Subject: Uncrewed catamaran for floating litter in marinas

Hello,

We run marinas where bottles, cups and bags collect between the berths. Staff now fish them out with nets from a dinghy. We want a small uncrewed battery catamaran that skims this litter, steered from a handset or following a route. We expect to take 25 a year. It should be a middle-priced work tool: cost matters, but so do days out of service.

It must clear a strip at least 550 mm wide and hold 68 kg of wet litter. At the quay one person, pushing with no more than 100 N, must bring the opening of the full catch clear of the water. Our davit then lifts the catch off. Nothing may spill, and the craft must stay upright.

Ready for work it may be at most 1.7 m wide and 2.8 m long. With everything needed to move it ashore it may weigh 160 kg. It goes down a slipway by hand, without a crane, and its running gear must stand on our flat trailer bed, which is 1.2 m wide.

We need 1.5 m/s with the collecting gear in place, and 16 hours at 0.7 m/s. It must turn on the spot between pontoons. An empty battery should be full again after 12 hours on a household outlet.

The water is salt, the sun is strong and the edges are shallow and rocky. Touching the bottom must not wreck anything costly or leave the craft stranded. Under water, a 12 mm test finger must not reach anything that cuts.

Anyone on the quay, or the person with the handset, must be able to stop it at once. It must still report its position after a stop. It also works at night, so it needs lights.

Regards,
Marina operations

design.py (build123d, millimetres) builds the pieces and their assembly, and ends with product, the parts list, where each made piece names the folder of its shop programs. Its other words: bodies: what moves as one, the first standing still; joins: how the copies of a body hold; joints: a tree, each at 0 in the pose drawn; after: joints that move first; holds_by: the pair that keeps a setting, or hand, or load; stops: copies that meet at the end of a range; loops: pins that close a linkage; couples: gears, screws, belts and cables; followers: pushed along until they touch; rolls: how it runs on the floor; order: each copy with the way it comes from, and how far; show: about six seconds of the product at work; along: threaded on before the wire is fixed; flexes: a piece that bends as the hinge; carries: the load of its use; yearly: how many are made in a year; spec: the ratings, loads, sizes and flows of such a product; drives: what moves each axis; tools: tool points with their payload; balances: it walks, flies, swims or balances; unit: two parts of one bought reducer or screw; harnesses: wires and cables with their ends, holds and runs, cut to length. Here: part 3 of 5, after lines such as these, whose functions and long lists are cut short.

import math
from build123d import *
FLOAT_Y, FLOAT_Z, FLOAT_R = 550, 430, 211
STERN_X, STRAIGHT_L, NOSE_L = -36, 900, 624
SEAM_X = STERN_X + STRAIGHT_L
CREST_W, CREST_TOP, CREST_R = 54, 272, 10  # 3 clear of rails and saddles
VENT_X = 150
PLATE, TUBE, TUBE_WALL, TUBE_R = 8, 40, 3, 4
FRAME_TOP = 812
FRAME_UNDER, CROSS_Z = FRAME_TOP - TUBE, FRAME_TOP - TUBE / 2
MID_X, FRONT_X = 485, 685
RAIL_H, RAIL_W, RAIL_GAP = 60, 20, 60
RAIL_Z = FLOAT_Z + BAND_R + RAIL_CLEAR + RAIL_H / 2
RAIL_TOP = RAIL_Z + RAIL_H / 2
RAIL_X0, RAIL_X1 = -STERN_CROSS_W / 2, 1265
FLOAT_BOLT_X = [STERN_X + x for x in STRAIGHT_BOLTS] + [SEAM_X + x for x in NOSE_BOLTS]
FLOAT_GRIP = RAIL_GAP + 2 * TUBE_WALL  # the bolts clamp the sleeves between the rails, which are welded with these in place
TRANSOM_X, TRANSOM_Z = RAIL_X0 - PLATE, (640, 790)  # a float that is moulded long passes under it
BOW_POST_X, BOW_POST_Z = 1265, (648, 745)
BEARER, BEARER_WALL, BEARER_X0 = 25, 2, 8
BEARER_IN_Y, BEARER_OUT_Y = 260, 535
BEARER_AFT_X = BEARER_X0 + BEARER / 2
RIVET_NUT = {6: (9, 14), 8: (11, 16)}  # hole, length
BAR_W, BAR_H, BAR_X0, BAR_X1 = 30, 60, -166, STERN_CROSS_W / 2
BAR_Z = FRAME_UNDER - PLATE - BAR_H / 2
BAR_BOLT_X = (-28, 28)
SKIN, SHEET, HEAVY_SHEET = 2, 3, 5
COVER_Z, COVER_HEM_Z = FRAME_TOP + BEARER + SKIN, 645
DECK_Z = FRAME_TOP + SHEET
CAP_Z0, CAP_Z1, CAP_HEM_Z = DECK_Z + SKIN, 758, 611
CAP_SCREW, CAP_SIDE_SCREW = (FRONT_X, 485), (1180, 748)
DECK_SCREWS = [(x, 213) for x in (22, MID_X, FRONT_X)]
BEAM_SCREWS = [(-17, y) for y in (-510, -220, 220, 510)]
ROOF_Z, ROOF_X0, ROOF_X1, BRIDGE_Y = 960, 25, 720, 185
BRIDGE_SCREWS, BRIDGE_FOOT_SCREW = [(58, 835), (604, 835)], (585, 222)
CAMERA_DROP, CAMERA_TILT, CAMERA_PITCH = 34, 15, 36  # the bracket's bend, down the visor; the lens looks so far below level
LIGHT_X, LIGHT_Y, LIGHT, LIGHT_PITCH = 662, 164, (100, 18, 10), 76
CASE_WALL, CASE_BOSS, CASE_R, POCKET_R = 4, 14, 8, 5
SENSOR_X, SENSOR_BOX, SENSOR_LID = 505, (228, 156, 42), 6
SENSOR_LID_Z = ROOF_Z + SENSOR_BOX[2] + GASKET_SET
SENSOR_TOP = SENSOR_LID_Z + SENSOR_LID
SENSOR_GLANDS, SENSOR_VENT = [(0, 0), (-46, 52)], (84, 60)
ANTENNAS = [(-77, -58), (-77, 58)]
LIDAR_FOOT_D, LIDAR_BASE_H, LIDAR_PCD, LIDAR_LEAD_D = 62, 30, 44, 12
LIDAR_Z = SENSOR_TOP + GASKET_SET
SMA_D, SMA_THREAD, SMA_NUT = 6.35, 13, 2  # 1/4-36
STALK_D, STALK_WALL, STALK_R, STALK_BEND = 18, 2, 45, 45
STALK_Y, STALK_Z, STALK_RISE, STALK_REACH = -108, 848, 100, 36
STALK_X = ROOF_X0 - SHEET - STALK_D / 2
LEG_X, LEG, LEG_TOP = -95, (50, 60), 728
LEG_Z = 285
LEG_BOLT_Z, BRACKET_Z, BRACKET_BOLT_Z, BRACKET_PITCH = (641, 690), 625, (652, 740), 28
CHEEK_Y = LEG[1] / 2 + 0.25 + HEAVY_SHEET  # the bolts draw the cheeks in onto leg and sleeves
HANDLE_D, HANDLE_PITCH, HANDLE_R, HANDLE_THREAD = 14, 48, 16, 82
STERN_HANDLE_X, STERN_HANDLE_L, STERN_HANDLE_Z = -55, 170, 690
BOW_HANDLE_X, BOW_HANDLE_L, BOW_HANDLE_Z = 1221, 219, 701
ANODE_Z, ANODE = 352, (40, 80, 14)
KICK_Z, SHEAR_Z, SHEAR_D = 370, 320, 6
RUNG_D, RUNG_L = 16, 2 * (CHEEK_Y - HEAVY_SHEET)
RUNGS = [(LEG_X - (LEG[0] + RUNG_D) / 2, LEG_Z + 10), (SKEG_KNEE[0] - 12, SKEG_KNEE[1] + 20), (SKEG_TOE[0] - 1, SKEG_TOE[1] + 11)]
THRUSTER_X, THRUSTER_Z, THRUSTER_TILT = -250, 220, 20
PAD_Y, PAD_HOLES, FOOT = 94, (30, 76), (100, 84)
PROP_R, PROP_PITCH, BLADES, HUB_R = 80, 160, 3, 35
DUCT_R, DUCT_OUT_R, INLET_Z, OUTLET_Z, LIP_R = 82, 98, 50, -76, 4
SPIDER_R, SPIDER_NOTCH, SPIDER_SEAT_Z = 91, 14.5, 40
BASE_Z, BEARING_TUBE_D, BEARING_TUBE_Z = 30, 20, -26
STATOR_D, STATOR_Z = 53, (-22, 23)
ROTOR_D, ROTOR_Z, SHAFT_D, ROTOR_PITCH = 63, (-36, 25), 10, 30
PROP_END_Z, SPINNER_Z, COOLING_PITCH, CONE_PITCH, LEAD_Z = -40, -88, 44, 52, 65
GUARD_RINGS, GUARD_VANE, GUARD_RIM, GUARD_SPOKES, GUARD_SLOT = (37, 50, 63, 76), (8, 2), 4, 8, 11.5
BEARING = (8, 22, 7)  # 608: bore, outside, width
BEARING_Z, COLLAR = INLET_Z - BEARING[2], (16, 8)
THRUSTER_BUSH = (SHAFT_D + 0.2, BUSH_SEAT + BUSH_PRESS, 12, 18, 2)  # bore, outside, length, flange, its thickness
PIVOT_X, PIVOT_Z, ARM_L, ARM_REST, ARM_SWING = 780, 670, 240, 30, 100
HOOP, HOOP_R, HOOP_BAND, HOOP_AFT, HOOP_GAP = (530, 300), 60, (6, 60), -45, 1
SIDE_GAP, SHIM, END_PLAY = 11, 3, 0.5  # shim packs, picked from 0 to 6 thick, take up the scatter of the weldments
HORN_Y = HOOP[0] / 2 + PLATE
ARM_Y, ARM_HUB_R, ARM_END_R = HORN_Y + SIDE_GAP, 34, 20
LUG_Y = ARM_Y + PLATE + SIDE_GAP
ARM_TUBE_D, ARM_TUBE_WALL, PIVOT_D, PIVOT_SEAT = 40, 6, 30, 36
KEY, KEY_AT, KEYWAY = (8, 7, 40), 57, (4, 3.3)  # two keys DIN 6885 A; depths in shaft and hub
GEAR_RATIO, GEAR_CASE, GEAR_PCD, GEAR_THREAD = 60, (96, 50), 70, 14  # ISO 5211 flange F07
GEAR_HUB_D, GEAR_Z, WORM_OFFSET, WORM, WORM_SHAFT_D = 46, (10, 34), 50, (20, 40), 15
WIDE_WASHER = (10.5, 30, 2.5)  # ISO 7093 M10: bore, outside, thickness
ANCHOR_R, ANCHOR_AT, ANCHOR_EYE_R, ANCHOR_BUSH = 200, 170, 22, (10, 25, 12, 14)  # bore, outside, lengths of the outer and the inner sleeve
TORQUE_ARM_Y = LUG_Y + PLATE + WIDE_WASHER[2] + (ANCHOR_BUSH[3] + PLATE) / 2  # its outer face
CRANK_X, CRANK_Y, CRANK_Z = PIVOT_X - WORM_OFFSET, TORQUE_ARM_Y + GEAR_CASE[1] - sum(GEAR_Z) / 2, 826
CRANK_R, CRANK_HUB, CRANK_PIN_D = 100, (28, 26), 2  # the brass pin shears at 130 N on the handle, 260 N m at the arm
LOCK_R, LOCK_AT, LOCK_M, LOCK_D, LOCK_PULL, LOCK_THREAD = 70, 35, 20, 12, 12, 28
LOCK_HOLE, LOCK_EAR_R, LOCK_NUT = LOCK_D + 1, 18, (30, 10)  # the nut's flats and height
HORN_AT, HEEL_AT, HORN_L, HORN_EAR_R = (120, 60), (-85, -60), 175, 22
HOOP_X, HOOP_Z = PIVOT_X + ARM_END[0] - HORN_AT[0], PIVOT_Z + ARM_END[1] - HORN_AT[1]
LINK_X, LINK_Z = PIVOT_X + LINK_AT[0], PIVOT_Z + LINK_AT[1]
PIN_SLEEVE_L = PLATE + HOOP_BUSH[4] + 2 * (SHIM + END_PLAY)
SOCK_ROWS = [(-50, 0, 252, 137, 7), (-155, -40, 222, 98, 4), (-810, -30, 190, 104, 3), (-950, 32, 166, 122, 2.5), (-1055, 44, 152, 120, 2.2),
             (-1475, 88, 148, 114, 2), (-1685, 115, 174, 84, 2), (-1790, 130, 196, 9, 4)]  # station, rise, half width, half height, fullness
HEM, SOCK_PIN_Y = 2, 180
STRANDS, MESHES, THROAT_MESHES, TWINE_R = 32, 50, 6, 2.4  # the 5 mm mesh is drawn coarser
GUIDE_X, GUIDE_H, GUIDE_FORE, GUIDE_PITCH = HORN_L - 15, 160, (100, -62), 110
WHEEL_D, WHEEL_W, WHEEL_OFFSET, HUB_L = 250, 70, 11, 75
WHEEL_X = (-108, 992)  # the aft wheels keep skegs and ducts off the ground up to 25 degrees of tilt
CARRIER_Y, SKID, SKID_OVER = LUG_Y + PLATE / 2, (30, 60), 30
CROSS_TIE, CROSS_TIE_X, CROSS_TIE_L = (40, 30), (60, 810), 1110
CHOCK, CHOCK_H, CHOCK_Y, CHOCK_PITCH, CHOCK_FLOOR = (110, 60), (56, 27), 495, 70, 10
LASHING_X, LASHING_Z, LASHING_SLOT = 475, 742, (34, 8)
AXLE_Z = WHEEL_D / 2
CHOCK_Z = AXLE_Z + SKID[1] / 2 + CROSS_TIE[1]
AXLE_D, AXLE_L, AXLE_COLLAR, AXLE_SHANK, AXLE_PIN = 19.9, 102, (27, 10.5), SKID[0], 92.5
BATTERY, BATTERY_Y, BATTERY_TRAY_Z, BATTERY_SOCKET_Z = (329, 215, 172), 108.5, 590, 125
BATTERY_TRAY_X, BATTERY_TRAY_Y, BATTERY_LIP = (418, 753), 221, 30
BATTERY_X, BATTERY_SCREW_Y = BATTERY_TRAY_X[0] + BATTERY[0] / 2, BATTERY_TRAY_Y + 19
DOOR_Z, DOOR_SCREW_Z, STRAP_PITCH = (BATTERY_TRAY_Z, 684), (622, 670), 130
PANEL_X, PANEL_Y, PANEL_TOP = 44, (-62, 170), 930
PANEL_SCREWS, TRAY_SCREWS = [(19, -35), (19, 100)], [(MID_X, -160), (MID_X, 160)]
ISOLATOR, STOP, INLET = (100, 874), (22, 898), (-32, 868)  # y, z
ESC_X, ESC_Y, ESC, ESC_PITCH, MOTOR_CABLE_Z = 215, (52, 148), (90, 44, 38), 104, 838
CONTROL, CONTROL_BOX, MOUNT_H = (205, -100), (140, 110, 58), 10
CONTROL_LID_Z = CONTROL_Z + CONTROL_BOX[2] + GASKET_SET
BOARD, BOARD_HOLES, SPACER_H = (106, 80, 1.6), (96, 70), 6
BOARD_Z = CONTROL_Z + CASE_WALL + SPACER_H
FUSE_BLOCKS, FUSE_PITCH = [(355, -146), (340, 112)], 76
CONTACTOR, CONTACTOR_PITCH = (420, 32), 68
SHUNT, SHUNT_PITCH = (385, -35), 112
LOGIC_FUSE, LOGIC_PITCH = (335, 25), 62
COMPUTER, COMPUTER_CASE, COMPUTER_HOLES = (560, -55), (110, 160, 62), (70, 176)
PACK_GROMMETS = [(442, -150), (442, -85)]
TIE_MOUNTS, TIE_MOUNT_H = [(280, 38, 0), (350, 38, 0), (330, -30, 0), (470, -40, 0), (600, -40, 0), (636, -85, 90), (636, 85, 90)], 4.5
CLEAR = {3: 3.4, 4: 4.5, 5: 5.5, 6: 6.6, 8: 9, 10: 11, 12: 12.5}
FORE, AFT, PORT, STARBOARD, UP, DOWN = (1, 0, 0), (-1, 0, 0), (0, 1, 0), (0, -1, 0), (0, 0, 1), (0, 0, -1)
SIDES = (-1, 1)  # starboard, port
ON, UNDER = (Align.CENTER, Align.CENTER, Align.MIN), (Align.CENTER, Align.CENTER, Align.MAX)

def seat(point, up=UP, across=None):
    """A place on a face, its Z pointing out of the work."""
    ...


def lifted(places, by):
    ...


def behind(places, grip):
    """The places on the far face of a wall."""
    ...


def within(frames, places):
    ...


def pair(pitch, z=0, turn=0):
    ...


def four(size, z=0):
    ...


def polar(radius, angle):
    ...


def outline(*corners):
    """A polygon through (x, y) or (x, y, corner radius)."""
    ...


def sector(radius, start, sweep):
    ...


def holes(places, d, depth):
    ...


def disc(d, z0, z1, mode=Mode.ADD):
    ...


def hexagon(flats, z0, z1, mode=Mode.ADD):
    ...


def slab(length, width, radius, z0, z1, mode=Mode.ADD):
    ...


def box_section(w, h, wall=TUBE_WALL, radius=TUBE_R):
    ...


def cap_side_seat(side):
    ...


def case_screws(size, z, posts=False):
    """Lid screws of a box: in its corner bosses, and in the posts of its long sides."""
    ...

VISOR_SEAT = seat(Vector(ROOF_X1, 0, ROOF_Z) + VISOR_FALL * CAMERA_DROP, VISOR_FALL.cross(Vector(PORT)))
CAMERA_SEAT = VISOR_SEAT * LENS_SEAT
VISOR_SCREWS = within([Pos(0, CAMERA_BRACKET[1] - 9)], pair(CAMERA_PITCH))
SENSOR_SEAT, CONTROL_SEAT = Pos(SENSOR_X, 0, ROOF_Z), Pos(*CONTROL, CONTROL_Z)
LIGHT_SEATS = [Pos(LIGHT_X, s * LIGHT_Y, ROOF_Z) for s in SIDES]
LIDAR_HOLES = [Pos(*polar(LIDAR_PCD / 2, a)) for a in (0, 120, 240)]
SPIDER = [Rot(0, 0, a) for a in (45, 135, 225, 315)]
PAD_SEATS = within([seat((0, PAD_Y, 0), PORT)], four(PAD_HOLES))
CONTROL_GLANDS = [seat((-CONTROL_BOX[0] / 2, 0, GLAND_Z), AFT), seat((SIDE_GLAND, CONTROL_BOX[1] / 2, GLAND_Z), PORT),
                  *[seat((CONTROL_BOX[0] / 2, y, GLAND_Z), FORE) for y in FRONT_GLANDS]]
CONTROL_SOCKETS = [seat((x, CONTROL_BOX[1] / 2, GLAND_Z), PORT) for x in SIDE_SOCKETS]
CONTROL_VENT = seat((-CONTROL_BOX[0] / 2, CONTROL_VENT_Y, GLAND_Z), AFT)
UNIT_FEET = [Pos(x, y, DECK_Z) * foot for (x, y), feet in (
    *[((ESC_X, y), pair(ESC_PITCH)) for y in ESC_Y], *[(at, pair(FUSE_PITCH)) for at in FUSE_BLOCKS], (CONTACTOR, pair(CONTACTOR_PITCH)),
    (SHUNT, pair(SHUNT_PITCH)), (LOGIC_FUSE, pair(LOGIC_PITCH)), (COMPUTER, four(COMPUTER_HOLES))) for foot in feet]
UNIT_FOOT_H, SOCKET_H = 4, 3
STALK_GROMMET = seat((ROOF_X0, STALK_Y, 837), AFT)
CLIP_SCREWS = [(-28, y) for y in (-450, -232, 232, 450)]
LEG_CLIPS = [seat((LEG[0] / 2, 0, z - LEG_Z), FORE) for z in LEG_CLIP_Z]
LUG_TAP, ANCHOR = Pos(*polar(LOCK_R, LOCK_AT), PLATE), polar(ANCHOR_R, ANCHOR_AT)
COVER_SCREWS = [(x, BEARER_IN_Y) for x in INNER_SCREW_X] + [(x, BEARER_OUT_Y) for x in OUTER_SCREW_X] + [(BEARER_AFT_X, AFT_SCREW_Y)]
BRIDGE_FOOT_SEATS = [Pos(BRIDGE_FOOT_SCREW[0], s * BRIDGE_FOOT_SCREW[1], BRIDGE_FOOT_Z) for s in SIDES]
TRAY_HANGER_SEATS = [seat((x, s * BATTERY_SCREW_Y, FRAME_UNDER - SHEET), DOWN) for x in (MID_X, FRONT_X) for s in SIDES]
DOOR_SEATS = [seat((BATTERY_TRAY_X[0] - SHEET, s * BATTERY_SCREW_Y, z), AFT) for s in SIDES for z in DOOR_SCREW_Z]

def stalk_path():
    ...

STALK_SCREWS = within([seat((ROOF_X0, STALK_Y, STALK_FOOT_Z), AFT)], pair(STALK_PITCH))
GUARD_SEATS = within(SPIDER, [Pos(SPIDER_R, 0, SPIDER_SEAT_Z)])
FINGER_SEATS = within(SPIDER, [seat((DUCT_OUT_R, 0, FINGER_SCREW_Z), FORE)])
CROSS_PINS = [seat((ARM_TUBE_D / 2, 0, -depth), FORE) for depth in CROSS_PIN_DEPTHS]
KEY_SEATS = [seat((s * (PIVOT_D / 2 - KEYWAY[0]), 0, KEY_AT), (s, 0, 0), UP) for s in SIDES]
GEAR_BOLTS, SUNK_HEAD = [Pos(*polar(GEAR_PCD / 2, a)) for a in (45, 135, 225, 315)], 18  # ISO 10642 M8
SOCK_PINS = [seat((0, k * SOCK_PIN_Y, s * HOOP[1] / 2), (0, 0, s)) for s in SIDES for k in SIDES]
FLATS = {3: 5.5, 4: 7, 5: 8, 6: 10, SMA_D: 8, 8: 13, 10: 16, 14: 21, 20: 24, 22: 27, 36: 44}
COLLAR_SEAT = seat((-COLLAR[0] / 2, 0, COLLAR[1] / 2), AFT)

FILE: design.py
def make_lock_plunger():
    with BuildPart() as part:
        disc(33, 22, 32)
        fillet(part.edges().filter_by(GeomType.CIRCLE), 3)
        disc(18, 8, 22)
        disc(LOCK_D, -LOCK_THREAD - LOCK_PULL, 8)
        chamfer(part.edges().sort_by(Axis.Z)[0], 1)
        disc(LOCK_D + 2, -10, -7)
    return part.part


def make_anode():
    with BuildPart() as part:
        slab(*ANODE[:2], 12, 0, ANODE[2])
        fillet(part.edges().group_by(Axis.Z)[-1], 4)
        holes([Pos(0, 0, ANODE[2])], CLEAR[6], ANODE[2])
    return part.part


# ---------------------------------------------------------------- bought units

WORM_SEAT = seat((-WORM_OFFSET, 0, sum(GEAR_Z) / 2), PORT)
GEAR_R, GEAR_FROM, GEAR_SWEEP = WORM_OFFSET - WORM[0] / 2 - 0.5, 170 - ARM_SWING, ARM_SWING + 20
CRANK_PIN = seat((0, CRANK_HUB[0] / 2, 9), PORT)


def make_gearbox():
    """The case, its flange uppermost; the ends of the wheel's room are the stops of the travel."""
    (d, high), (z0, z1) = GEAR_CASE, GEAR_Z
    room = Plane.XY.offset(z0 - 0.1) * sector(GEAR_R + 1, GEAR_FROM, GEAR_SWEEP + ARM_SWING)
    with BuildPart() as part:
        disc(d, 0, high)
        fillet(part.edges().sort_by(Axis.Z)[0], 4)
        with Locations(WORM_SEAT):
            Cylinder(18, d)
            Cylinder(WORM[0] / 2 + 0.5, WORM[1] + 0.2, mode=Mode.SUBTRACT)
        holes(lifted([WORM_SEAT], d / 2), WORM_SHAFT_D + 0.1, d - 6)
        extrude(room, z1 - z0 + 0.2, mode=Mode.SUBTRACT)
        disc(GEAR_HUB_D + 0.1, 0, high, Mode.SUBTRACT)
        holes(lifted(GEAR_BOLTS, high), 8, GEAR_THREAD)
    return part.part


def make_worm_wheel():
    """A quadrant on a keyed hub; its teeth are left off"""
    quadrant = Plane.XY.offset(GEAR_Z[0]) * sector(GEAR_R, GEAR_FROM, GEAR_SWEEP)
    with BuildPart() as part:
        disc(GEAR_HUB_D, 0, GEAR_CASE[1] - 1)
        extrude(quadrant, GEAR_Z[1] - GEAR_Z[0])
        disc(PIVOT_D, 0, GEAR_CASE[1], Mode.SUBTRACT)
        Box(PIVOT_D + 2 * KEYWAY[1], KEY[0], GEAR_CASE[1], align=ON, mode=Mode.SUBTRACT)
    return part.part


def make_worm():
    """With the long input shaft that reaches up through the deck; its thread is left off"""
    with BuildPart() as part:
        Cylinder(WORM[0] / 2, WORM[1])
        disc(WORM_SHAFT_D, -WORM[1], CRANK_Z + CRANK_HUB[1] - PIVOT_Z)
        chamfer(part.edges().sort_by(Axis.Z)[-1], 1)
        holes([Pos(0, 0, CRANK_Z - PIVOT_Z) * CRANK_PIN], CRANK_PIN_D, CRANK_HUB[0])
    return part.part


def make_crank():
    d, high = CRANK_HUB
    with BuildPart() as part:
        with Locations((CRANK_R, 0, high)):
            Cone(8, 12, 70, align=ON)
        fillet(part.edges().sort_by(Axis.Z)[-1], 7)
        with BuildSketch(Plane.XY.offset(high)):
            SlotCenterPoint((CRANK_R / 2, 0), (CRANK_R, 0), 20)
        extrude(amount=-9)
        disc(d, 0, high)
        disc(WORM_SHAFT_D + 0.05, 0, high, Mode.SUBTRACT)
        holes([CRANK_PIN], CRANK_PIN_D, d)
    return part.part


def make_wheel_rim():
    with BuildPart() as part:
        disc(40, 0, HUB_L)
        disc(130, 10, HUB_L - 10)
        for z0, z1 in ((10, HUB_L / 2 - 4), (HUB_L / 2 + 4, HUB_L - 10)):
            with BuildSketch(Plane.XY.offset(z0)):
                Circle(59)
                Circle(20, mode=Mode.SUBTRACT)
                for angle in (0, 60, 120):
                    Rectangle(130, 5, rotation=angle, mode=Mode.SUBTRACT)
            extrude(amount=z1 - z0, mode=Mode.SUBTRACT)
        disc(20.1, 0, HUB_L, Mode.SUBTRACT)
    return part.part


def make_tyre():
    with BuildPart() as part:
        disc(WHEEL_D, (HUB_L - WHEEL_W) / 2, (HUB_L + WHEEL_W) / 2)
        fillet(part.edges().filter_by(GeomType.CIRCLE), 26)
        disc(130, 0, HUB_L, Mode.SUBTRACT)
        fillet(part.edges().filter_by(GeomType.CIRCLE).filter_by(lambda e: abs(e.radius - 65) < 0.1), 7)
    return part.part


def make_stator():
    """Potted windings, with the moulded boot that turns the lead outward."""
    with BuildPart() as part:
        disc(STATOR_D, *STATOR_Z)
        disc(BEARING_TUBE_D, *STATOR_Z, Mode.SUBTRACT)
        with PolarLocations(STATOR_D / 2, 9, start_angle=20):
            Box(6, 2.5, 60, mode=Mode.SUBTRACT)
        with Locations((19.5, 0, STATOR_Z[1])):
            Cylinder(5.5, LEAD_Z + 5.5 - STATOR_Z[1], align=ON)
        with Locations(seat((19.5, 0, LEAD_Z), FORE)):
            Cylinder(5.3, HUB_R - 19.5, align=ON)
    return part.part


def make_rotor():
    """A bell with twelve magnets, and its shaft with a shoulder for the ball bearing and a flat for the collar."""
    floor = BEARING_TUBE_Z - THRUSTER_BUSH[4] - 1  # clear of the bush, which takes no thrust
    with BuildPart() as part:
        disc(ROTOR_D, *ROTOR_Z)
        disc(ROTOR_D - 4, floor, ROTOR_Z[1], Mode.SUBTRACT)
        with PolarLocations(STATOR_D / 2 + 2.2, 12):
            Box(3, 11, 44)
        disc(SHAFT_D, floor, BEARING_Z)
        disc(BEARING[0], BEARING_Z, INLET_Z + COLLAR[1] + 2)
        with Locations((-BEARING[0] / 2, 0, INLET_Z + 1)):
            Box(1, SHAFT_D, 12, align=ON, mode=Mode.SUBTRACT)
        holes(behind(pair(ROTOR_PITCH, ROTOR_Z[0]), 0), 4, 8)
        holes(behind(pair(COOLING_PITCH, ROTOR_Z[0], 90), 0), 8, 8)
    return part.part


def sock_ring(x, proud):
    """Evenly spaced knots round the net at station x, so far proud of its mean surface."""
    a, b = next((a, b) for a, b in zip(SOCK_ROWS, SOCK_ROWS[1:]) if x > b[0] - 1e-6)
    _, rise, w, h, n = (u + (v - u) * (x - a[0]) / (b[0] - a[0]) for u, v in zip(a, b))
    full = lambda cos, sin: (abs(cos) ** n + abs(sin) ** n) ** (-1 / n)
    girth = Wire.make_polygon([(w * cos * full(cos, sin), h * sin * full(cos, sin)) for cos, sin in (polar(1, angle) for angle in range(0, 360, 6))])
    knots = [girth @ ((k + 0.5) / STRANDS) for k in range(STRANDS)]
    return [Vector(x, p.X * (1 + proud / w), rise + p.Y * (1 + proud / h)) for p in knots]


def sock_strand(knots):
    """Twine that runs straight from knot to knot."""
    sections = [[knot + (0, *polar(TWINE_R, angle)) for angle in (90, 210, 330)] for knot in knots]
    sides = [[a[k - 1], a[k], b[k], b[k - 1]] for a, b in zip(sections, sections[1:]) for k in range(3)]
    return Solid(Shell([Face(Wire.make_polygon(corners)) for corners in (sections[0], *sides, sections[-1])]))


def sock_station(mesh):
    return SOCK_ROWS[0][0] + (SOCK_ROWS[-1][0] - SOCK_ROWS[0][0]) * mesh / MESHES


def sock_net(first, last):
    """Two layers of twine, wound in opposite hands, from one row of meshes to another."""
    strands = []
    for hand in SIDES:
        rings = {k: sock_ring(sock_station(k), hand * 1.3 * TWINE_R) for k in range(first, last + 1)}
        strands += [sock_strand([ring[(start + hand * k) % STRANDS] for k, ring in rings.items()]) for start in range(STRANDS)]
    return Compound(strands)


HOOP_BORE = (HOOP[0] - 2 * HOOP_BAND[0], HOOP[1] - 2 * HOOP_BAND[0], HOOP_R - HOOP_BAND[0])


def hem_section(inset):
    return [size - k * inset for size, k in zip(HOOP_BORE, (2, 2, 1))]


def make_sock_throat():
    """The part of the sock that tips with the hoop. It lines the hoop as a bag lines a bin: four eyelet tabs fold back over the front edge."""
    mouth, front = SOCK_ROWS[0][0], HOOP_AFT + HOOP_BAND[1]
    with BuildPart() as cloth:
        with BuildSketch(Plane.YZ.offset(mouth - 3)):
            RectangleRounded(*HOOP_BORE)
            RectangleRounded(HOOP_BORE[0] - 28, HOOP_BORE[1] - 28, HOOP_R + 20, mode=Mode.SUBTRACT)
        extrude(amount=8)
        with BuildSketch(Plane.YZ.offset(mouth)):
            RectangleRounded(*HOOP_BORE)
            RectangleRounded(*hem_section(HEM), mode=Mode.SUBTRACT)
        extrude(amount=front - mouth)
        with BuildSketch(Plane.YZ.offset(front)):
            RectangleRounded(*HOOP, HOOP_R)
            RectangleRounded(*hem_section(HEM), mode=Mode.SUBTRACT)
        extrude(amount=HEM)
        with Locations(*SOCK_PINS):
            Box(2 * (front + HEM), 40, HEM, align=ON)
        holes(lifted(SOCK_PINS, HEM), 8.4, HEM)
    return Compound(cloth.solids()).fuse(sock_net(0, THROAT_MESHES))


def make_sock():
    """The part that trails: diamond net, and a flat tail whose zip lets the catch out."""
    tail = SOCK_ROWS[-1]
    with BuildPart() as cloth:
        with BuildSketch(Plane((tail[0] + 2, 0, tail[1]), x_dir=PORT, z_dir=AFT)):
            RectangleRounded(2 * tail[2] + 14, 32, 6)
        extrude(amount=12)
    return Compound(cloth.solids()).fuse(sock_net(THROAT_MESHES, MESHES))


def make_sock_strap():
    width, height, radius = hem_section(HEM)
    loop = Plane.YZ.offset(-12.5) * box_section(width, height, 1.5, radius)
    with BuildPart() as part:
        extrude(loop, 25)
        with Locations((0, -120, height / 2 - 1)):
            Box(30, 40, 9, align=UNDER)
    return part.part


def make_battery():
    with BuildPart() as part:
        Box(*BATTERY, align=ON)
        fillet(part.edges(), 6)
        round_socket(PACK_SOCKET, "M40")
    return part.part


def make_battery_strap():
    """Lengthwise round the pack and the tray's floor; the buckle lies ahead of the front crossmember."""
    (x0, x1), top = BATTERY_TRAY_X, SHEET + BATTERY[2]
    inner = outline((x0, 0), (x1, 0, 7), (x1, BATTERY_LIP), (x0 + BATTERY[0], top, 6), (x0, top, 6))
    with BuildPart() as part:
        with BuildSketch(Plane.XZ):
            add(inner)
            offset(amount=1.5, kind=Kind.INTERSECTION)
            add(inner, mode=Mode.SUBTRACT)
        extrude(amount=12.5, both=True)
        with Locations((x1 - 28, 0, top + 1)):
            Box(36, 30, 6, align=ON)
    return part.part


def unit_foot(pitch, width):
    slab(pitch + 12, width, 4, 0, UNIT_FOOT_H)
    holes(pair(pitch, UNIT_FOOT_H), CLEAR[4], UNIT_FOOT_H)


def studs(points, d):
    """Terminal studs, their nuts standing clear for the ring lugs."""
    with Locations(*points):
        Cylinder(d / 2, 7 + d, align=ON)
    for x, y, z in points:
        with BuildSketch(Plane((x, y, z + 5))) as nut:
            RegularPolygon(FLATS[d] / 2, 6, major_radius=False)
        extrude(nut.sketch, 0.8 * d)


def round_socket(place, kind, proud=SOCKET_H):
    """A shell round a contact insert; the mouth lies at the place."""
    d, depth = {"M8": (8, 7), "M12": (12, 9), "M23": (23, 12), "M40": (40, 16)}[kind]
    if proud:
        with Locations(place):
            Cylinder(d / 2 + 2, proud, align=UNDER)
    holes([place], d, depth)
    with Locations(place):
        Cylinder(0.33 * d, depth, align=UNDER)


PACK_SOCKET = seat((-BATTERY[0] / 2 - SOCKET_H, 0, BATTERY_SOCKET_Z), AFT)
ESC_SOCKETS = {"M23": seat((-ESC[0] / 2 - SOCKET_H, 0, MOTOR_CABLE_Z - DECK_Z), AFT), "M8": Pos(8, 0, ESC[2] + SOCKET_H)}
COMPUTER_SOCKETS = {"link": seat((-COMPUTER_CASE[0] / 2 - SOCKET_H, -60, 40), AFT),
                    **{name: seat((x, COMPUTER_CASE[1] / 2 + SOCKET_H, 30), PORT) for name, x in (("lidar", -30), ("camera", 30))}}
RADIO, AUTOPILOT, GNSS = ((-80, 0), (44, 62, 12)), ((5, -42), (70, 38, 12)), ((68, 10), (56, 76, 12))  # place in the sensor box, size
MODULE_SOCKETS = {"Radio": {5: (10, 8)}, "Autopilot": {5: (-26, 8), 10: (0, -4), 6: (26, 8)}, "Satellite receiver": {6: (8, -26)}}  # JST GH: pins, place
ESC_STUDS = {"plus": (32, 12, ESC[2]), "minus": (32, -12, ESC[2])}
FUSE_STUDS = {"common": (-22, 0, 22), "a": (22, -14, 22), "b": (22, 14, 22)}
CHARGE_STUD = (-20, -17, 22)
CONTACTOR_STUDS = {"in": (0, -14, 58), "out": (0, 14, 58)}
SHUNT_STUDS = {"load": (-35, 0, 26), "pack": (35, 0, 26)}
SENSE_STUDS = {"load": (-18, 0, 26), "pack": (18, 0, 26)}
LOGIC_STUDS = {"in": (17, 0, 16), "out": (-17, 0, 16)}
ISOLATOR_STUDS = {"in": (38, -16, 22), "out": (38, 16, 22)}


def make_speed_controller():
    with BuildPart() as part:
        unit_foot(ESC_PITCH, ESC[1])
        slab(ESC[0], ESC[1], 3, 0, ESC[2])
        with Locations((-22, 0, ESC[2])), GridLocations(0, 7, 1, 5):
            Box(36, 3.5, 12, mode=Mode.SUBTRACT)
        studs(list(ESC_STUDS.values()), 5)
        for kind, place in ESC_SOCKETS.items():
            round_socket(place, kind)
    return part.part


def make_fuse_block():
    with BuildPart() as part:
        unit_foot(FUSE_PITCH, 48)
        slab(62, 48, 4, 0, 22)
        with Locations((0, 0, 22)), GridLocations(0, 14, 1, 3):
            Box(16, 12, 8, align=ON)
        studs(list(FUSE_STUDS.values()), 6)
        studs([CHARGE_STUD], 5)
    return part.part


def make_logic_fuse():
    with BuildPart() as part:
        unit_foot(LOGIC_PITCH, 18)
        slab(48, 18, 3, 0, 16)
        slab(12, 16, 2, 16, 28)
        studs(list(LOGIC_STUDS.values()), 5)
    return part.part


def make_contactor():
    with BuildPart() as part:
        disc(54, 0, 58)
        fillet(part.edges().sort_by(Axis.Z)[-1], 2)
        unit_foot(CONTACTOR_PITCH, 22)
        studs(list(CONTACTOR_STUDS.values()), 8)
    return part.part


def make_shunt():
    with BuildPart() as part:
        unit_foot(SHUNT_PITCH, 28)
        slab(96, 28, 3, 0, 14)
        with Locations(*pair(59, 14)):
            Box(33, 22, 12, align=ON)
        with Locations((0, 0, 18)):
            Box(50, 16, 2, align=ON)
        studs(list(SHUNT_STUDS.values()), 8)
        studs(list(SENSE_STUDS.values()), 3)
    return part.part


def make_computer():
    length, width, high = COMPUTER_CASE
    with BuildPart() as part:
        slab(length - 16, COMPUTER_HOLES[1] + 14, 5, 0, UNIT_FOOT_H)
        slab(length, width, 6, 0, high)
        with Locations((0, 0, high)), GridLocations(0, 12, 1, 12):
            Box(length, 7, 20, mode=Mode.SUBTRACT)
        holes(four(COMPUTER_HOLES, UNIT_FOOT_H), CLEAR[4], UNIT_FOOT_H)
        for place in COMPUTER_SOCKETS.values():
            round_socket(place, "M12")
    return part.part


def make_isolator():
    """Its face lies on the panel at X = 0, its threaded neck points aft."""
    with BuildPart() as part:
        Box(52, 58, 44, align=(Align.MIN, Align.CENTER, Align.CENTER))
        fillet(part.edges().filter_by(Axis.X), 4)
        with Locations(seat((0, 0, 0), AFT)):
            Cylinder(18, 10, align=ON)
        holes([seat((-10, 0, 0), AFT)], 10.1, 20)
        holes([seat((4.9, 0, 0), AFT)], 16.4, 3.2)
        studs(list(ISOLATOR_STUDS.values()), 8)
    return part.part


def make_isolator_knob():
    with BuildPart() as part:
        disc(33, 0, 7)
        slab(10, 32, 4, 7, 22)
        disc(10, -18, 0)
        disc(16, -18, -15)
    return part.part


STOP_SOCKET = seat((0, 0, -38), DOWN)


def make_stop_switch():
    with BuildPart() as part:
        disc(29, 0, 6)
        disc(22, -14, 0)
        disc(20, -38, -14)
        disc(12.1, -12, 6, Mode.SUBTRACT)
        round_socket(STOP_SOCKET, "M12", 0)
    return part.part


def make_stop_button():
    with BuildPart() as part:
        disc(40, 10, 22)
        fillet(part.edges().sort_by(Axis.Z)[-1], 7)
        disc(12, -6, 10)
    return part.part


def make_charge_inlet():
    with BuildPart() as part:
        disc(26, 0, 16)
        fillet(part.edges().sort_by(Axis.Z)[-1], 2)
        disc(30, 0, 3)
        disc(22, -14, 0)
        disc(20, -30, -14)
    return part.part


def make_lidar_base():
    with BuildPart() as part:
        disc(LIDAR_FOOT_D, 0, 8)
        disc(54, 8, LIDAR_BASE_H)
        disc(20.1, LIDAR_BASE_H - 14, LIDAR_BASE_H, Mode.SUBTRACT)
        holes(behind(LIDAR_HOLES, 0), 3, 8)
    return part.part


def make_lidar_head():
    with BuildPart() as part:
        disc(78, 0.5, 41)
        fillet(part.edges().filter_by(GeomType.CIRCLE), 4)
        disc(56, 40, 41, Mode.SUBTRACT)
        disc(46, 40, 41)
        disc(20, -14, 1)
        holes([seat((40, y, 21), FORE) for y in (-11, 11)], 14, 8)
    return part.part


def make_antenna():
    with BuildPart() as part:
        with Locations((0, 0, 14)):
            Cone(4, 3, 54, align=ON)
        fillet(part.edges().sort_by(Axis.Z)[-1], 2)
        disc(10, 0, 14)
        disc(SMA_D, 0, 7, Mode.SUBTRACT)
    return part.part


def make_antenna_jack():
    """SMA bulkhead jack; its nut draws the flange, which holds a seal, against the lid."""
    with BuildPart() as part:
        disc(SMA_D, -SMA_THREAD, 0)
        hexagon(9, 0, 3)
        disc(5, 3, 16)
    return part.part


def make_module(size, sockets):
    with BuildPart() as part:
        slab(size[0], size[1], 4, 0, size[2])
        chamfer(part.edges().group_by(Axis.Z)[-1], 1)
        for pins, at in sockets.items():
            with Locations((*at, size[2])):
                Box(1.25 * pins + 1.6, 4.4, 3, align=UNDER, mode=Mode.SUBTRACT)
    return part.part


def make_camera():
    with BuildPart() as part:
        slab(46, 36, 5, -32, 0)
        disc(20, 0, 9)
        disc(14, 8, 9, Mode.SUBTRACT)
        holes(pair(CAMERA_PITCH), 3, 8)
    return part.part


def make_side_light():
    with BuildPart() as part:
        with BuildSketch():
            SlotOverall(*LIGHT[:2])
        extrude(amount=LIGHT[2])
        fillet(part.edges().group_by(Axis.Z)[-1], 4)
        with Locations((0, 0, LIGHT[2] - 2)), GridLocations(13, 0, 6, 1):
            Sphere(4.5)
        holes(behind(pair(LIGHT_PITCH), 0), 3, 6.5)
        round_socket(seat((0, 0, 0), DOWN), "M8", 0)
    return part.part


def make_stern_light():
    """Its spigot goes down into the stalk; the lamp lies level beyond the bend."""
    with BuildPart() as lamp:
        Cylinder(15, 54, rotation=(0, 90, 0))
        fillet(lamp.edges().filter_by(GeomType.CIRCLE), 13)
    with BuildPart() as part:
        disc(STALK_D + 1, 0, 16)
        with Locations(Pos(0, 0, 12) * Rot(0, -STALK_BEND, 0) * Pos(17, 0, -4)):
            add(lamp.part)
        disc(STALK_D + 0.2, -12, 0, Mode.SUBTRACT)
        disc(STALK_D - 2 * STALK_WALL - 0.2, -12, 0)
    return part.part


# ---------------------------------------------------------------- where the copies stand

def nuts_of(frames, drilled, size=6):
    return within(frames, [p for places, d, depth in drilled if d == RIVET_NUT[size][0] and depth < PLATE for p in places])


def across(x, y, z):
    """A flat piece drawn in the side view, its thickness running from y to starboard."""
    return seat((x, y, z), STARBOARD)


THRUST = tuple(round(v, 6) for v in Vector(FORE).rotate(Axis.Y, -THRUSTER_TILT))
THRUSTERS = [seat((THRUSTER_X, s * FLOAT_Y, THRUSTER_Z), THRUST) for s in SIDES]
MOTORS = [THRUSTERS[0], THRUSTERS[1] * Rot(0, 0, 180)]  # both leads point inboard
GUARD_EARS, CLIPPED = within(THRUSTERS, within(SPIDER, [Pos(SPIDER_R, 0, INLET_Z + 0.5 + GUARD_RIM)])), (0, 5)  # the upper inboard screws also hold the motors' cables
PIVOTS = [seat((PIVOT_X, s * (ARM_Y + PLATE), PIVOT_Z), (0, s, 0)) for s in SIDES]
HOOP_PINS, HORN_PINS = ([seat((HOOP_X + x, s * HORN_Y, HOOP_Z + z), (0, s, 0)) for s in SIDES] for x, z in (HEEL_AT, HORN_AT))
LUG_PINS = [seat((LINK_X, s * LUG_Y, LINK_Z), (0, -s, 0)) for s in SIDES]
LINKAGE_PINS = {"Hoop": HOOP_PINS, "Horn": HORN_PINS, "Link": LUG_PINS}
GEARBOX = across(PIVOT_X, TORQUE_ARM_Y + GEAR_CASE[1], PIVOT_Z)
ANCHOR_SEATS = [seat((PIVOT_X + ANCHOR[0], LUG_Y + PLATE, PIVOT_Z + ANCHOR[1]), PORT)]
CRANK = seat((CRANK_X, CRANK_Y, CRANK_Z), UP, STARBOARD)
AXLES = [seat((x, s * (CARRIER_Y + SKID[0] / 2), AXLE_Z), (0, s, 0), UP) for s in SIDES for x in WHEEL_X]
CHOCKS = [seat((x, s * CHOCK_Y, CHOCK_Z), UP, (0, s, 0)) for s in SIDES for x in CROSS_TIE_X]
GUIDES = [seat((HOOP_X + GUIDE_X, s * HOOP[0] / 2, HOOP_Z), (0, -s, 0)) for s in SIDES]

LOCK_SEAT = across(PIVOT_X, -LUG_Y, PIVOT_Z) * LUG_TAP
LOCK = LOCK_SEAT * Pos(0, 0, LOCK_NUT[1] + 1)
STALK_SEAT = Pos(STALK_X, STALK_Y, STALK_Z)
STALK_TIP = STALK_SEAT * Pos(stalk_path() @ 1) * Rot(0, STALK_BEND, 0)
FLOAT_BOLTS = [seat((x, s * (FLOAT_Y + FLOAT_GRIP / 2), RAIL_Z), (0, s, 0)) for s in SIDES for x in FLOAT_BOLT_X]
BRACKET_BOLTS = within([seat((TRANSOM_X - HEAVY_SHEET, s * FLOAT_Y, z), AFT) for s in SIDES for z in BRACKET_BOLT_Z], pair(BRACKET_PITCH))
LEG_BOLTS = [seat((LEG_X, s * (FLOAT_Y + CHEEK_Y), z), (0, s, 0)) for s in SIDES for z in LEG_BOLT_Z]
KICK_BOLTS, SHEAR_BOLTS = ([seat((LEG_X, s * (FLOAT_Y + CHEEK_Y), z), (0, s, 0)) for s in SIDES] for z in (KICK_Z, SHEAR_Z))
BAR_BOLTS = [seat((x, 0, BAR_Z - BAR_H / 2), DOWN) for x in BAR_BOLT_X]
STERN_RODS = [seat((LEG_X - LEG[0] / 2, s * FLOAT_Y, STERN_HANDLE_Z + k * HANDLE_PITCH / 2), AFT) for s in SIDES for k in SIDES]
BOW_RODS = [seat((BOW_POST_X + LEG[0] / 2, s * FLOAT_Y, BOW_HANDLE_Z + k * HANDLE_PITCH / 2), FORE) for s in SIDES for k in SIDES]
BRIDGE_SEATS = [seat((x, s * BRIDGE_Y, z), (0, s, 0)) for s in SIDES for x, z in BRIDGE_SCREWS]
PANEL_SEATS = {name: seat((PANEL_X - SKIN, *at), AFT) for name, at in (("isolator", ISOLATOR), ("stop", STOP), ("inlet", INLET))}
BRACKET_GRIP, LEG_GRIP = HEAVY_SHEET + PLATE, 2 * CHEEK_Y

AT = {
    "Stern crossmember": [Pos(0, 0, CROSS_Z)],
    "Middle crossmember": [Pos(MID_X, 0, CROSS_Z)],
    "Front crossmember": [Pos(FRONT_X, 0, CROSS_Z)],
    "Float rail": [Pos(RAIL_X0, s * FLOAT_Y + k * RAIL_GAP / 2, RAIL_Z) * Rot(90 - 90 * k, 0, 0) for s in SIDES for k in SIDES],
    "Rail pad": [Pos((RAIL_X0 + RAIL_X1) / 2, s * FLOAT_Y + k * (RAIL_GAP + RAIL_W) / 2, RAIL_Z - RAIL_H / 2) for s in SIDES for k in SIDES],
    "Saddle": [Pos(x, s * FLOAT_Y, RAIL_TOP) for s in SIDES for x in (MID_X, FRONT_X)],
    "Post": [Pos(x, s * (FLOAT_Y - 8), RAIL_TOP + PLATE) for s in SIDES for x in (MID_X, FRONT_X)],
    "Transom": [seat((TRANSOM_X, -FLOAT_Y, TRANSOM_Z[0]), FORE), seat((RAIL_X0, FLOAT_Y, TRANSOM_Z[0]), AFT, STARBOARD)],
    "Bow post": [Pos(BOW_POST_X, s * FLOAT_Y, BOW_POST_Z[0]) for s in SIDES],
    "Pivot lug": [across(PIVOT_X, y, PIVOT_Z) for y in (-LUG_Y, LUG_Y + PLATE)],
    "Inner bearer": [Pos(BEARER_X0, s * BEARER_IN_Y, FRAME_TOP + BEARER / 2) for s in SIDES],
    "Outer bearer": [Pos(BEARER_X0, s * BEARER_OUT_Y, FRAME_TOP + BEARER / 2) for s in SIDES],
    "Aft bearer": [Pos(BEARER_AFT_X, s * (BEARER_IN_Y + BEARER / 2), FRAME_TOP + BEARER / 2) * Rot(0, 0, 90 * s) for s in SIDES],
    "Tow bar": [Pos(BAR_X0, 0, BAR_Z)],
    "Tow bar pad": [Pos(0, 0, FRAME_UNDER - PLATE)],
    "Tow bar washer": BAR_BOLTS,
    "Tow bar bolt": lifted(BAR_BOLTS, 2),

    "Straight float": [Pos(STERN_X, s * FLOAT_Y, FLOAT_Z) for s in SIDES],
    "Nose float": [Pos(SEAM_X, s * FLOAT_Y, FLOAT_Z) for s in SIDES],
    "Vent plug": [Pos(x + VENT_X, s * FLOAT_Y, FLOAT_Z + CREST_TOP) for s in SIDES for x in (STERN_X, SEAM_X)],
    "Float sleeve": lifted(FLOAT_BOLTS, -TUBE_WALL),
    "Float bolt": lifted(FLOAT_BOLTS, 2.5),
    "Float washer": FLOAT_BOLTS + behind(FLOAT_BOLTS, FLOAT_GRIP),
    "Float nut": behind(FLOAT_BOLTS, FLOAT_GRIP + 2.5),

    "Starboard cover": [Pos()], "Port cover": [Pos()], "Starboard bow cap": [Pos()], "Port bow cap": [Pos()],
    "Stern beam": [Pos()], "Bridge": [Pos()], "Equipment tray": [Pos()], "Switch panel": [Pos()],
    "Deck plate": [Pos(0, 0, FRAME_TOP)], "Fore deck": [Pos(0, 0, FRAME_TOP)],
    "Deck clinch nut": behind(BRIDGE_FOOT_SEATS, 2 * SHEET),
    "Cover screw": [Pos(x, s * y, COVER_Z) for s in SIDES for x, y in COVER_SCREWS],
    "Cover side screw": [cap_side_seat(s) for s in SIDES],
    "Cap clinch nut": behind([cap_side_seat(s) for s in SIDES], 2 * SKIN),
    "Deck screw": ([Pos(x, s * y, DECK_Z) for x, y in DECK_SCREWS for s in SIDES] + [Pos(x, y, DECK_Z) for x, y in BEAM_SCREWS + TRAY_SCREWS]
                   + [Pos(CAP_SCREW[0], s * CAP_SCREW[1], CAP_Z0) for s in SIDES] + [Pos(x, y, DECK_Z + SKIN) for x, y in PANEL_SCREWS]),
    "Bridge screw": BRIDGE_SEATS + BRIDGE_FOOT_SEATS,
    "Bridge clinch nut": behind(BRIDGE_SEATS, 2 * SHEET),

    "Leg": [Pos(LEG_X, s * FLOAT_Y, LEG_Z) for s in SIDES],
    "Leg foot": within(THRUSTERS, [seat((0, PAD_Y, 0), PORT, UP)]),
    "Skeg": [across(0, s * FLOAT_Y + y, 0) for s in SIDES for y in (-RUNG_L / 2, CHEEK_Y)],
    "Skeg rung": [across(x, s * FLOAT_Y, z) for s in SIDES for x, z in RUNGS],
    "Kick sleeve": lifted(KICK_BOLTS, -HEAVY_SHEET),
    "Kick bolt": lifted(KICK_BOLTS, 2),
    "Kick washer": KICK_BOLTS + behind(KICK_BOLTS, LEG_GRIP),
    "Kick nut": behind(KICK_BOLTS, LEG_GRIP + 2),
    "Shear bolt": SHEAR_BOLTS,
    "Shear nut": behind(SHEAR_BOLTS, LEG_GRIP),
    "Leg bracket": [Pos(TRANSOM_X, s * FLOAT_Y, BRACKET_Z) for s in SIDES],
    "Bracket bolt": lifted(BRACKET_BOLTS, 1.6),
    "Bracket washer": BRACKET_BOLTS + behind(BRACKET_BOLTS, BRACKET_GRIP),
    "Bracket nut": behind(BRACKET_BOLTS, BRACKET_GRIP + 1.6),
    "Leg sleeve": lifted(LEG_BOLTS, LEG[1] / 2 - CHEEK_Y),
    "Leg bolt": lifted(LEG_BOLTS, 2),
    "Leg washer": LEG_BOLTS + behind(LEG_BOLTS, LEG_GRIP),
    "Leg nut": behind(LEG_BOLTS, LEG_GRIP + 2),
    "Anode": [seat((LEG_X - LEG[0] / 2, s * FLOAT_Y, ANODE_Z), AFT) for s in SIDES],
    "Stern handle": [Pos(STERN_HANDLE_X, s * FLOAT_Y, STERN_HANDLE_Z) * Rot(0, 0, 180) for s in SIDES],
    "Bow handle": [Pos(BOW_HANDLE_X, s * FLOAT_Y, BOW_HANDLE_Z) for s in SIDES],
    "Handle sleeve": STERN_RODS + BOW_RODS,
    "Stern handle collar nut": STERN_RODS,
    "Stern handle nut": behind(STERN_RODS, LEG[0]),
    "Bow handle collar nut": BOW_RODS,
    "Bow handle nut": behind(BOW_RODS[::2], LEG[0]),
    "Bow cap nut": behind(BOW_RODS[1::2], LEG[0] + SKIN),
    "Cable clip": [seat((x, y, FRAME_UNDER), DOWN) for x, y in CLIP_SCREWS],

    "Duct": THRUSTERS, "Thruster base": MOTORS, "Stator": MOTORS, "Rotor": MOTORS,
    "Starboard propeller": MOTORS[:1], "Port propeller": MOTORS[1:],
    "Nose cone": lifted(MOTORS, INLET_Z),
    "Thruster guard": lifted(MOTORS, INLET_Z + 0.5),
    "Outlet guard": THRUSTERS,
    "Outlet insert": lifted(within(THRUSTERS, FINGER_SEATS), -0.2),
    "Outlet screw": lifted(within(THRUSTERS, FINGER_SEATS), GUARD_RIM),
    "Duct clip": [GUARD_EARS[k] * Rot(0, 0, -135 * s) for k, s in zip(CLIPPED, SIDES)],
    "Thruster bush": within(MOTORS, [seat((0, 0, BEARING_TUBE_Z), DOWN)]),
    "Bearing outer ring": lifted(MOTORS, BEARING_Z), "Bearing inner ring": lifted(MOTORS, BEARING_Z),
    "Shaft collar": lifted(MOTORS, INLET_Z),
    "Propeller screw": within(MOTORS, behind(pair(ROTOR_PITCH, PROP_END_Z), 0)),
    "Cone insert": within(MOTORS, pair(CONE_PITCH, INLET_Z, 90)),
    "Cone screw": within(MOTORS, pair(CONE_PITCH, INLET_Z + 8, 90)),
    "Guard insert": within(THRUSTERS, GUARD_SEATS),
    "Guard screw": [ear * Pos(0, 0, 1.5 * (k in CLIPPED)) for k, ear in enumerate(GUARD_EARS)],
    "Pad insert": within(THRUSTERS, PAD_SEATS),
    "Pad screw": lifted(within(THRUSTERS, PAD_SEATS), PLATE),

    "Arm tube": [across(PIVOT_X, 0, PIVOT_Z)],
    "Arm plate": [across(PIVOT_X, y, PIVOT_Z) for y in (-ARM_Y, ARM_Y + PLATE)],
    "Pivot bush": behind(PIVOTS, -SIDE_GAP),
    "Pivot shim": PIVOTS, "Pivot pin": PIVOTS[:1], "Drive shaft": PIVOTS[1:],
    "Cross pin": within(PIVOTS, CROSS_PINS),
    "Key": within(PIVOTS[1:], KEY_SEATS),
    "Gearbox": [GEARBOX], "Worm wheel": [GEARBOX], "Worm": lifted([CRANK], PIVOT_Z - CRANK_Z),
    "Gearbox bolt": within([GEARBOX], lifted(GEAR_BOLTS, GEAR_CASE[1] + PLATE)),
    "Torque arm": lifted([GEARBOX], GEAR_CASE[1]),
    "Anchor bush": lifted(ANCHOR_SEATS, WIDE_WASHER[2] + ANCHOR_BUSH[3] / 2),
    "Anchor washer": ANCHOR_SEATS + lifted(ANCHOR_SEATS, WIDE_WASHER[2] + ANCHOR_BUSH[3]) + behind(ANCHOR_SEATS, PLATE),
    "Anchor bolt": lifted(ANCHOR_SEATS, 2 * WIDE_WASHER[2] + ANCHOR_BUSH[3]),
    "Anchor nut": behind(ANCHOR_SEATS, PLATE + WIDE_WASHER[2]),
    "Crank": [CRANK], "Crank pin": [CRANK * CRANK_PIN],
    "Lock nut": [LOCK_SEAT], "Lock body": [LOCK], "Lock plunger": [LOCK],
    **{name: [Pos(HOOP_X, 0, HOOP_Z)] for name in ("Hoop", "Sock", "Sock throat", "Sock strap")},
    "Hoop bush": behind(HORN_PINS, -SIDE_GAP),
    "Hoop horn": [across(HOOP_X, y, HOOP_Z) for y in (PLATE - HORN_Y, HORN_Y)],
    "Link": [across(LINK_X, y, LINK_Z) for y in (-ARM_Y, ARM_Y + PLATE)],
    "Link bush": behind([pin for ends in zip(LUG_PINS, HOOP_PINS) for pin in ends], -SIDE_GAP),
    "Intake guide": GUIDES,
    "Guide screw": within(GUIDES, pair(GUIDE_PITCH, SKIN, 90)),

    "Wheel beam": [Pos(WHEEL_X[0] - SKID_OVER, s * CARRIER_Y, AXLE_Z) for s in SIDES],
    "Cross tie": [Pos(x, 0, CHOCK_Z - CROSS_TIE[1] / 2) for x in CROSS_TIE_X],
    "Chock": CHOCKS,
    "Chock screw": within(CHOCKS, pair(CHOCK_PITCH, CHOCK_FLOOR)),
    "Trolley strap": [Pos(LASHING_X, s * CARRIER_Y) * Rot(0, 0, 90 - 90 * s) for s in SIDES],
    "Axle": AXLES,
    "Axle washer": behind(AXLES, AXLE_SHANK),
    "Axle bolt": behind(AXLES, AXLE_SHANK + 2),
    "Wheel rim": lifted(AXLES, WHEEL_OFFSET), "Tyre": lifted(AXLES, WHEEL_OFFSET),
    "Wheel washer": lifted(AXLES, WHEEL_OFFSET + HUB_L + 0.4),
    "Linchpin": within(AXLES, [seat((AXLE_D / 2, 0, AXLE_PIN), FORE)]),

    "Battery tray": [Pos()], "Battery door": [Pos()],
    "Battery tray screw": TRAY_HANGER_SEATS,
    "Door clinch nut": behind(DOOR_SEATS, SHEET),
    "Door screw": lifted(DOOR_SEATS, SHEET),
    "Battery": [Pos(BATTERY_X, s * BATTERY_Y, BATTERY_TRAY_Z + SHEET) for s in SIDES],
    "Battery strap": [Pos(0, s * BATTERY_Y + k * STRAP_PITCH / 2, BATTERY_TRAY_Z) for s in SIDES for k in SIDES],
    "Speed controller": [Pos(ESC_X, y, DECK_Z) for y in ESC_Y[::-1]],
    "Fuse block": [Pos(*FUSE_BLOCKS[0], DECK_Z), Pos(*FUSE_BLOCKS[1], DECK_Z) * Rot(0, 0, 180)],
    "Contactor": [Pos(*CONTACTOR, DECK_Z)], "Shunt": [Pos(*SHUNT, DECK_Z)],
    "Logic fuse": [Pos(*LOGIC_FUSE, DECK_Z)], "Computer": [Pos(*COMPUTER, DECK_Z)],
    "Unit screw": lifted(UNIT_FEET, UNIT_FOOT_H),
    "Unit clinch nut": behind(UNIT_FEET, SHEET),
    "Tray grommet": [Pos(*at, DECK_Z) for at in PACK_GROMMETS] + [STALK_GROMMET],
    "Thruster gland": [seat((PANEL_X - SKIN, y, MOTOR_CABLE_Z), AFT) for y in ESC_Y[::-1]],
    "Isolator": [Pos(PANEL_X, *ISOLATOR)],
    "Isolator knob": lifted([PANEL_SEATS["isolator"]], 10 - SKIN),
    "Isolator nut": [PANEL_SEATS["isolator"]],
    "Stop switch": [PANEL_SEATS["stop"]], "Stop button": [PANEL_SEATS["stop"]], "Charge inlet": [PANEL_SEATS["inlet"]],
    "Panel nut": behind([PANEL_SEATS["stop"], PANEL_SEATS["inlet"]], SKIN),
    "Control box": [CONTROL_SEAT],
    "Control gasket": lifted([CONTROL_SEAT], CONTROL_BOX[2]),
    "Control lid": [Pos(*CONTROL, CONTROL_LID_Z)],
    "Control lid screw": within([Pos(*CONTROL, CONTROL_LID_Z)], case_screws(CONTROL_BOX, SHEET)),
    "Control gland": within([CONTROL_SEAT], CONTROL_GLANDS),
    "Autopilot socket": [CONTROL_SEAT * CONTROL_SOCKETS[0]], "Light socket": [CONTROL_SEAT * CONTROL_SOCKETS[1]],
    "Box vent": [CONTROL_SEAT * CONTROL_VENT, *behind([SENSOR_SEAT * Pos(*SENSOR_VENT)], SHEET)],
    "Rubber mount": within([Pos(*CONTROL, DECK_Z)], case_screws(CONTROL_BOX, 0)),
    "Board spacer": within([CONTROL_SEAT], four(BOARD_HOLES, CASE_WALL)),
    "Control board": [Pos(*CONTROL, BOARD_Z)],
    "Board screw": within([Pos(*CONTROL, BOARD_Z)], four(BOARD_HOLES, BOARD[2])),

    "Tie mount": [seat((x, y, ROOF_Z - SHEET), DOWN) * Rot(0, 0, angle) for x, y, angle in TIE_MOUNTS],
    "Sensor box": [SENSOR_SEAT],
    "Sensor box screw": behind(within([SENSOR_SEAT], case_screws(SENSOR_BOX, 0)), SHEET),
    "Roof gland": behind([SENSOR_SEAT * Pos(*at) for at in SENSOR_GLANDS], SHEET),
    "Sensor gasket": lifted([SENSOR_SEAT], SENSOR_BOX[2]),
    "Sensor lid": [Pos(SENSOR_X, 0, SENSOR_LID_Z)],
    "Sensor lid screw": within([Pos(SENSOR_X, 0, SENSOR_TOP)], case_screws(SENSOR_BOX, 0, posts=True)),
    "Radio": [SENSOR_SEAT * Pos(*RADIO[0], CASE_WALL)],
    "Autopilot": [SENSOR_SEAT * Pos(*AUTOPILOT[0], CASE_WALL)],
    "Satellite receiver": [SENSOR_SEAT * Pos(*GNSS[0], CASE_WALL)],
    "Lidar gasket": [Pos(SENSOR_X, 0, SENSOR_TOP)],
    "Lidar base": [Pos(SENSOR_X, 0, LIDAR_Z)],
    "Lidar head": [Pos(SENSOR_X, 0, LIDAR_Z + LIDAR_BASE_H)],
    "Lidar screw": behind(within([Pos(SENSOR_X, 0, SENSOR_TOP)], LIDAR_HOLES), SENSOR_LID),
    "Antenna nut": [Pos(SENSOR_X + x, y, SENSOR_TOP) for x, y in ANTENNAS],
    "Camera bracket": [VISOR_SEAT],
    "Visor screw": within([VISOR_SEAT], VISOR_SCREWS),
    "Visor clinch nut": behind(within([VISOR_SEAT], VISOR_SCREWS), SHEET + SKIN),
    "Camera": lifted([CAMERA_SEAT], -SKIN),
    "Camera screw": within([CAMERA_SEAT], pair(CAMERA_PITCH)),
    "Starboard light": LIGHT_SEATS[:1], "Port light": LIGHT_SEATS[1:],
    "Light screw": behind(within(LIGHT_SEATS, pair(LIGHT_PITCH)), SHEET),
    "Stalk": [STALK_SEAT], "Stalk foot": [Pos()], "Stern light": [STALK_TIP],
    "Stalk screw": lifted(STALK_SCREWS, SHEET),
    "Stalk clinch nut": behind(STALK_SCREWS, SHEET),
}
for name, pins in LINKAGE_PINS.items():
    washer, tip = WIDE_WASHER[2], WIDE_WASHER[2] + PIN_SLEEVE_L
    AT.update({f"{name} screw": behind(pins, PLATE + washer), f"{name} washer": behind(pins, PLATE) + pins + lifted(pins, tip), f"{name} sleeve": lifted(pins, tip),
               f"{name} shim": lifted(pins, washer) + lifted(pins, tip - SHIM), f"{name} nut": lifted(pins, tip + washer)})
AT["Sock pin"] = within(AT["Hoop"], SOCK_PINS)
AT["Anode screw"] = lifted(AT["Anode"], ANODE[2])
AT["Leg clip"] = [leg * place * Rot(0, 0, 90 - 90 * s) for leg, s in zip(AT["Leg"], SIDES) for place in LEG_CLIPS]
AT["Leg clip screw"] = lifted(AT["Leg clip"], 1.5)
AT["Clip screw"] = lifted(AT["Cable clip"], 1.5)
AT["Collar screw"] = within(AT["Shaft collar"], lifted([COLLAR_SEAT], -0.5))
AT["Gland nut"] = behind(AT["Thruster gland"], SKIN)
AT["Mount screw"] = behind(AT["Rubber mount"], SHEET)
AT["Antenna"] = lifted(AT["Antenna nut"], SMA_NUT)
AT["Antenna jack"] = behind(AT["Antenna nut"], SENSOR_LID)
AT["Lidar spacer"] = within(AT["Lidar gasket"], LIDAR_HOLES)
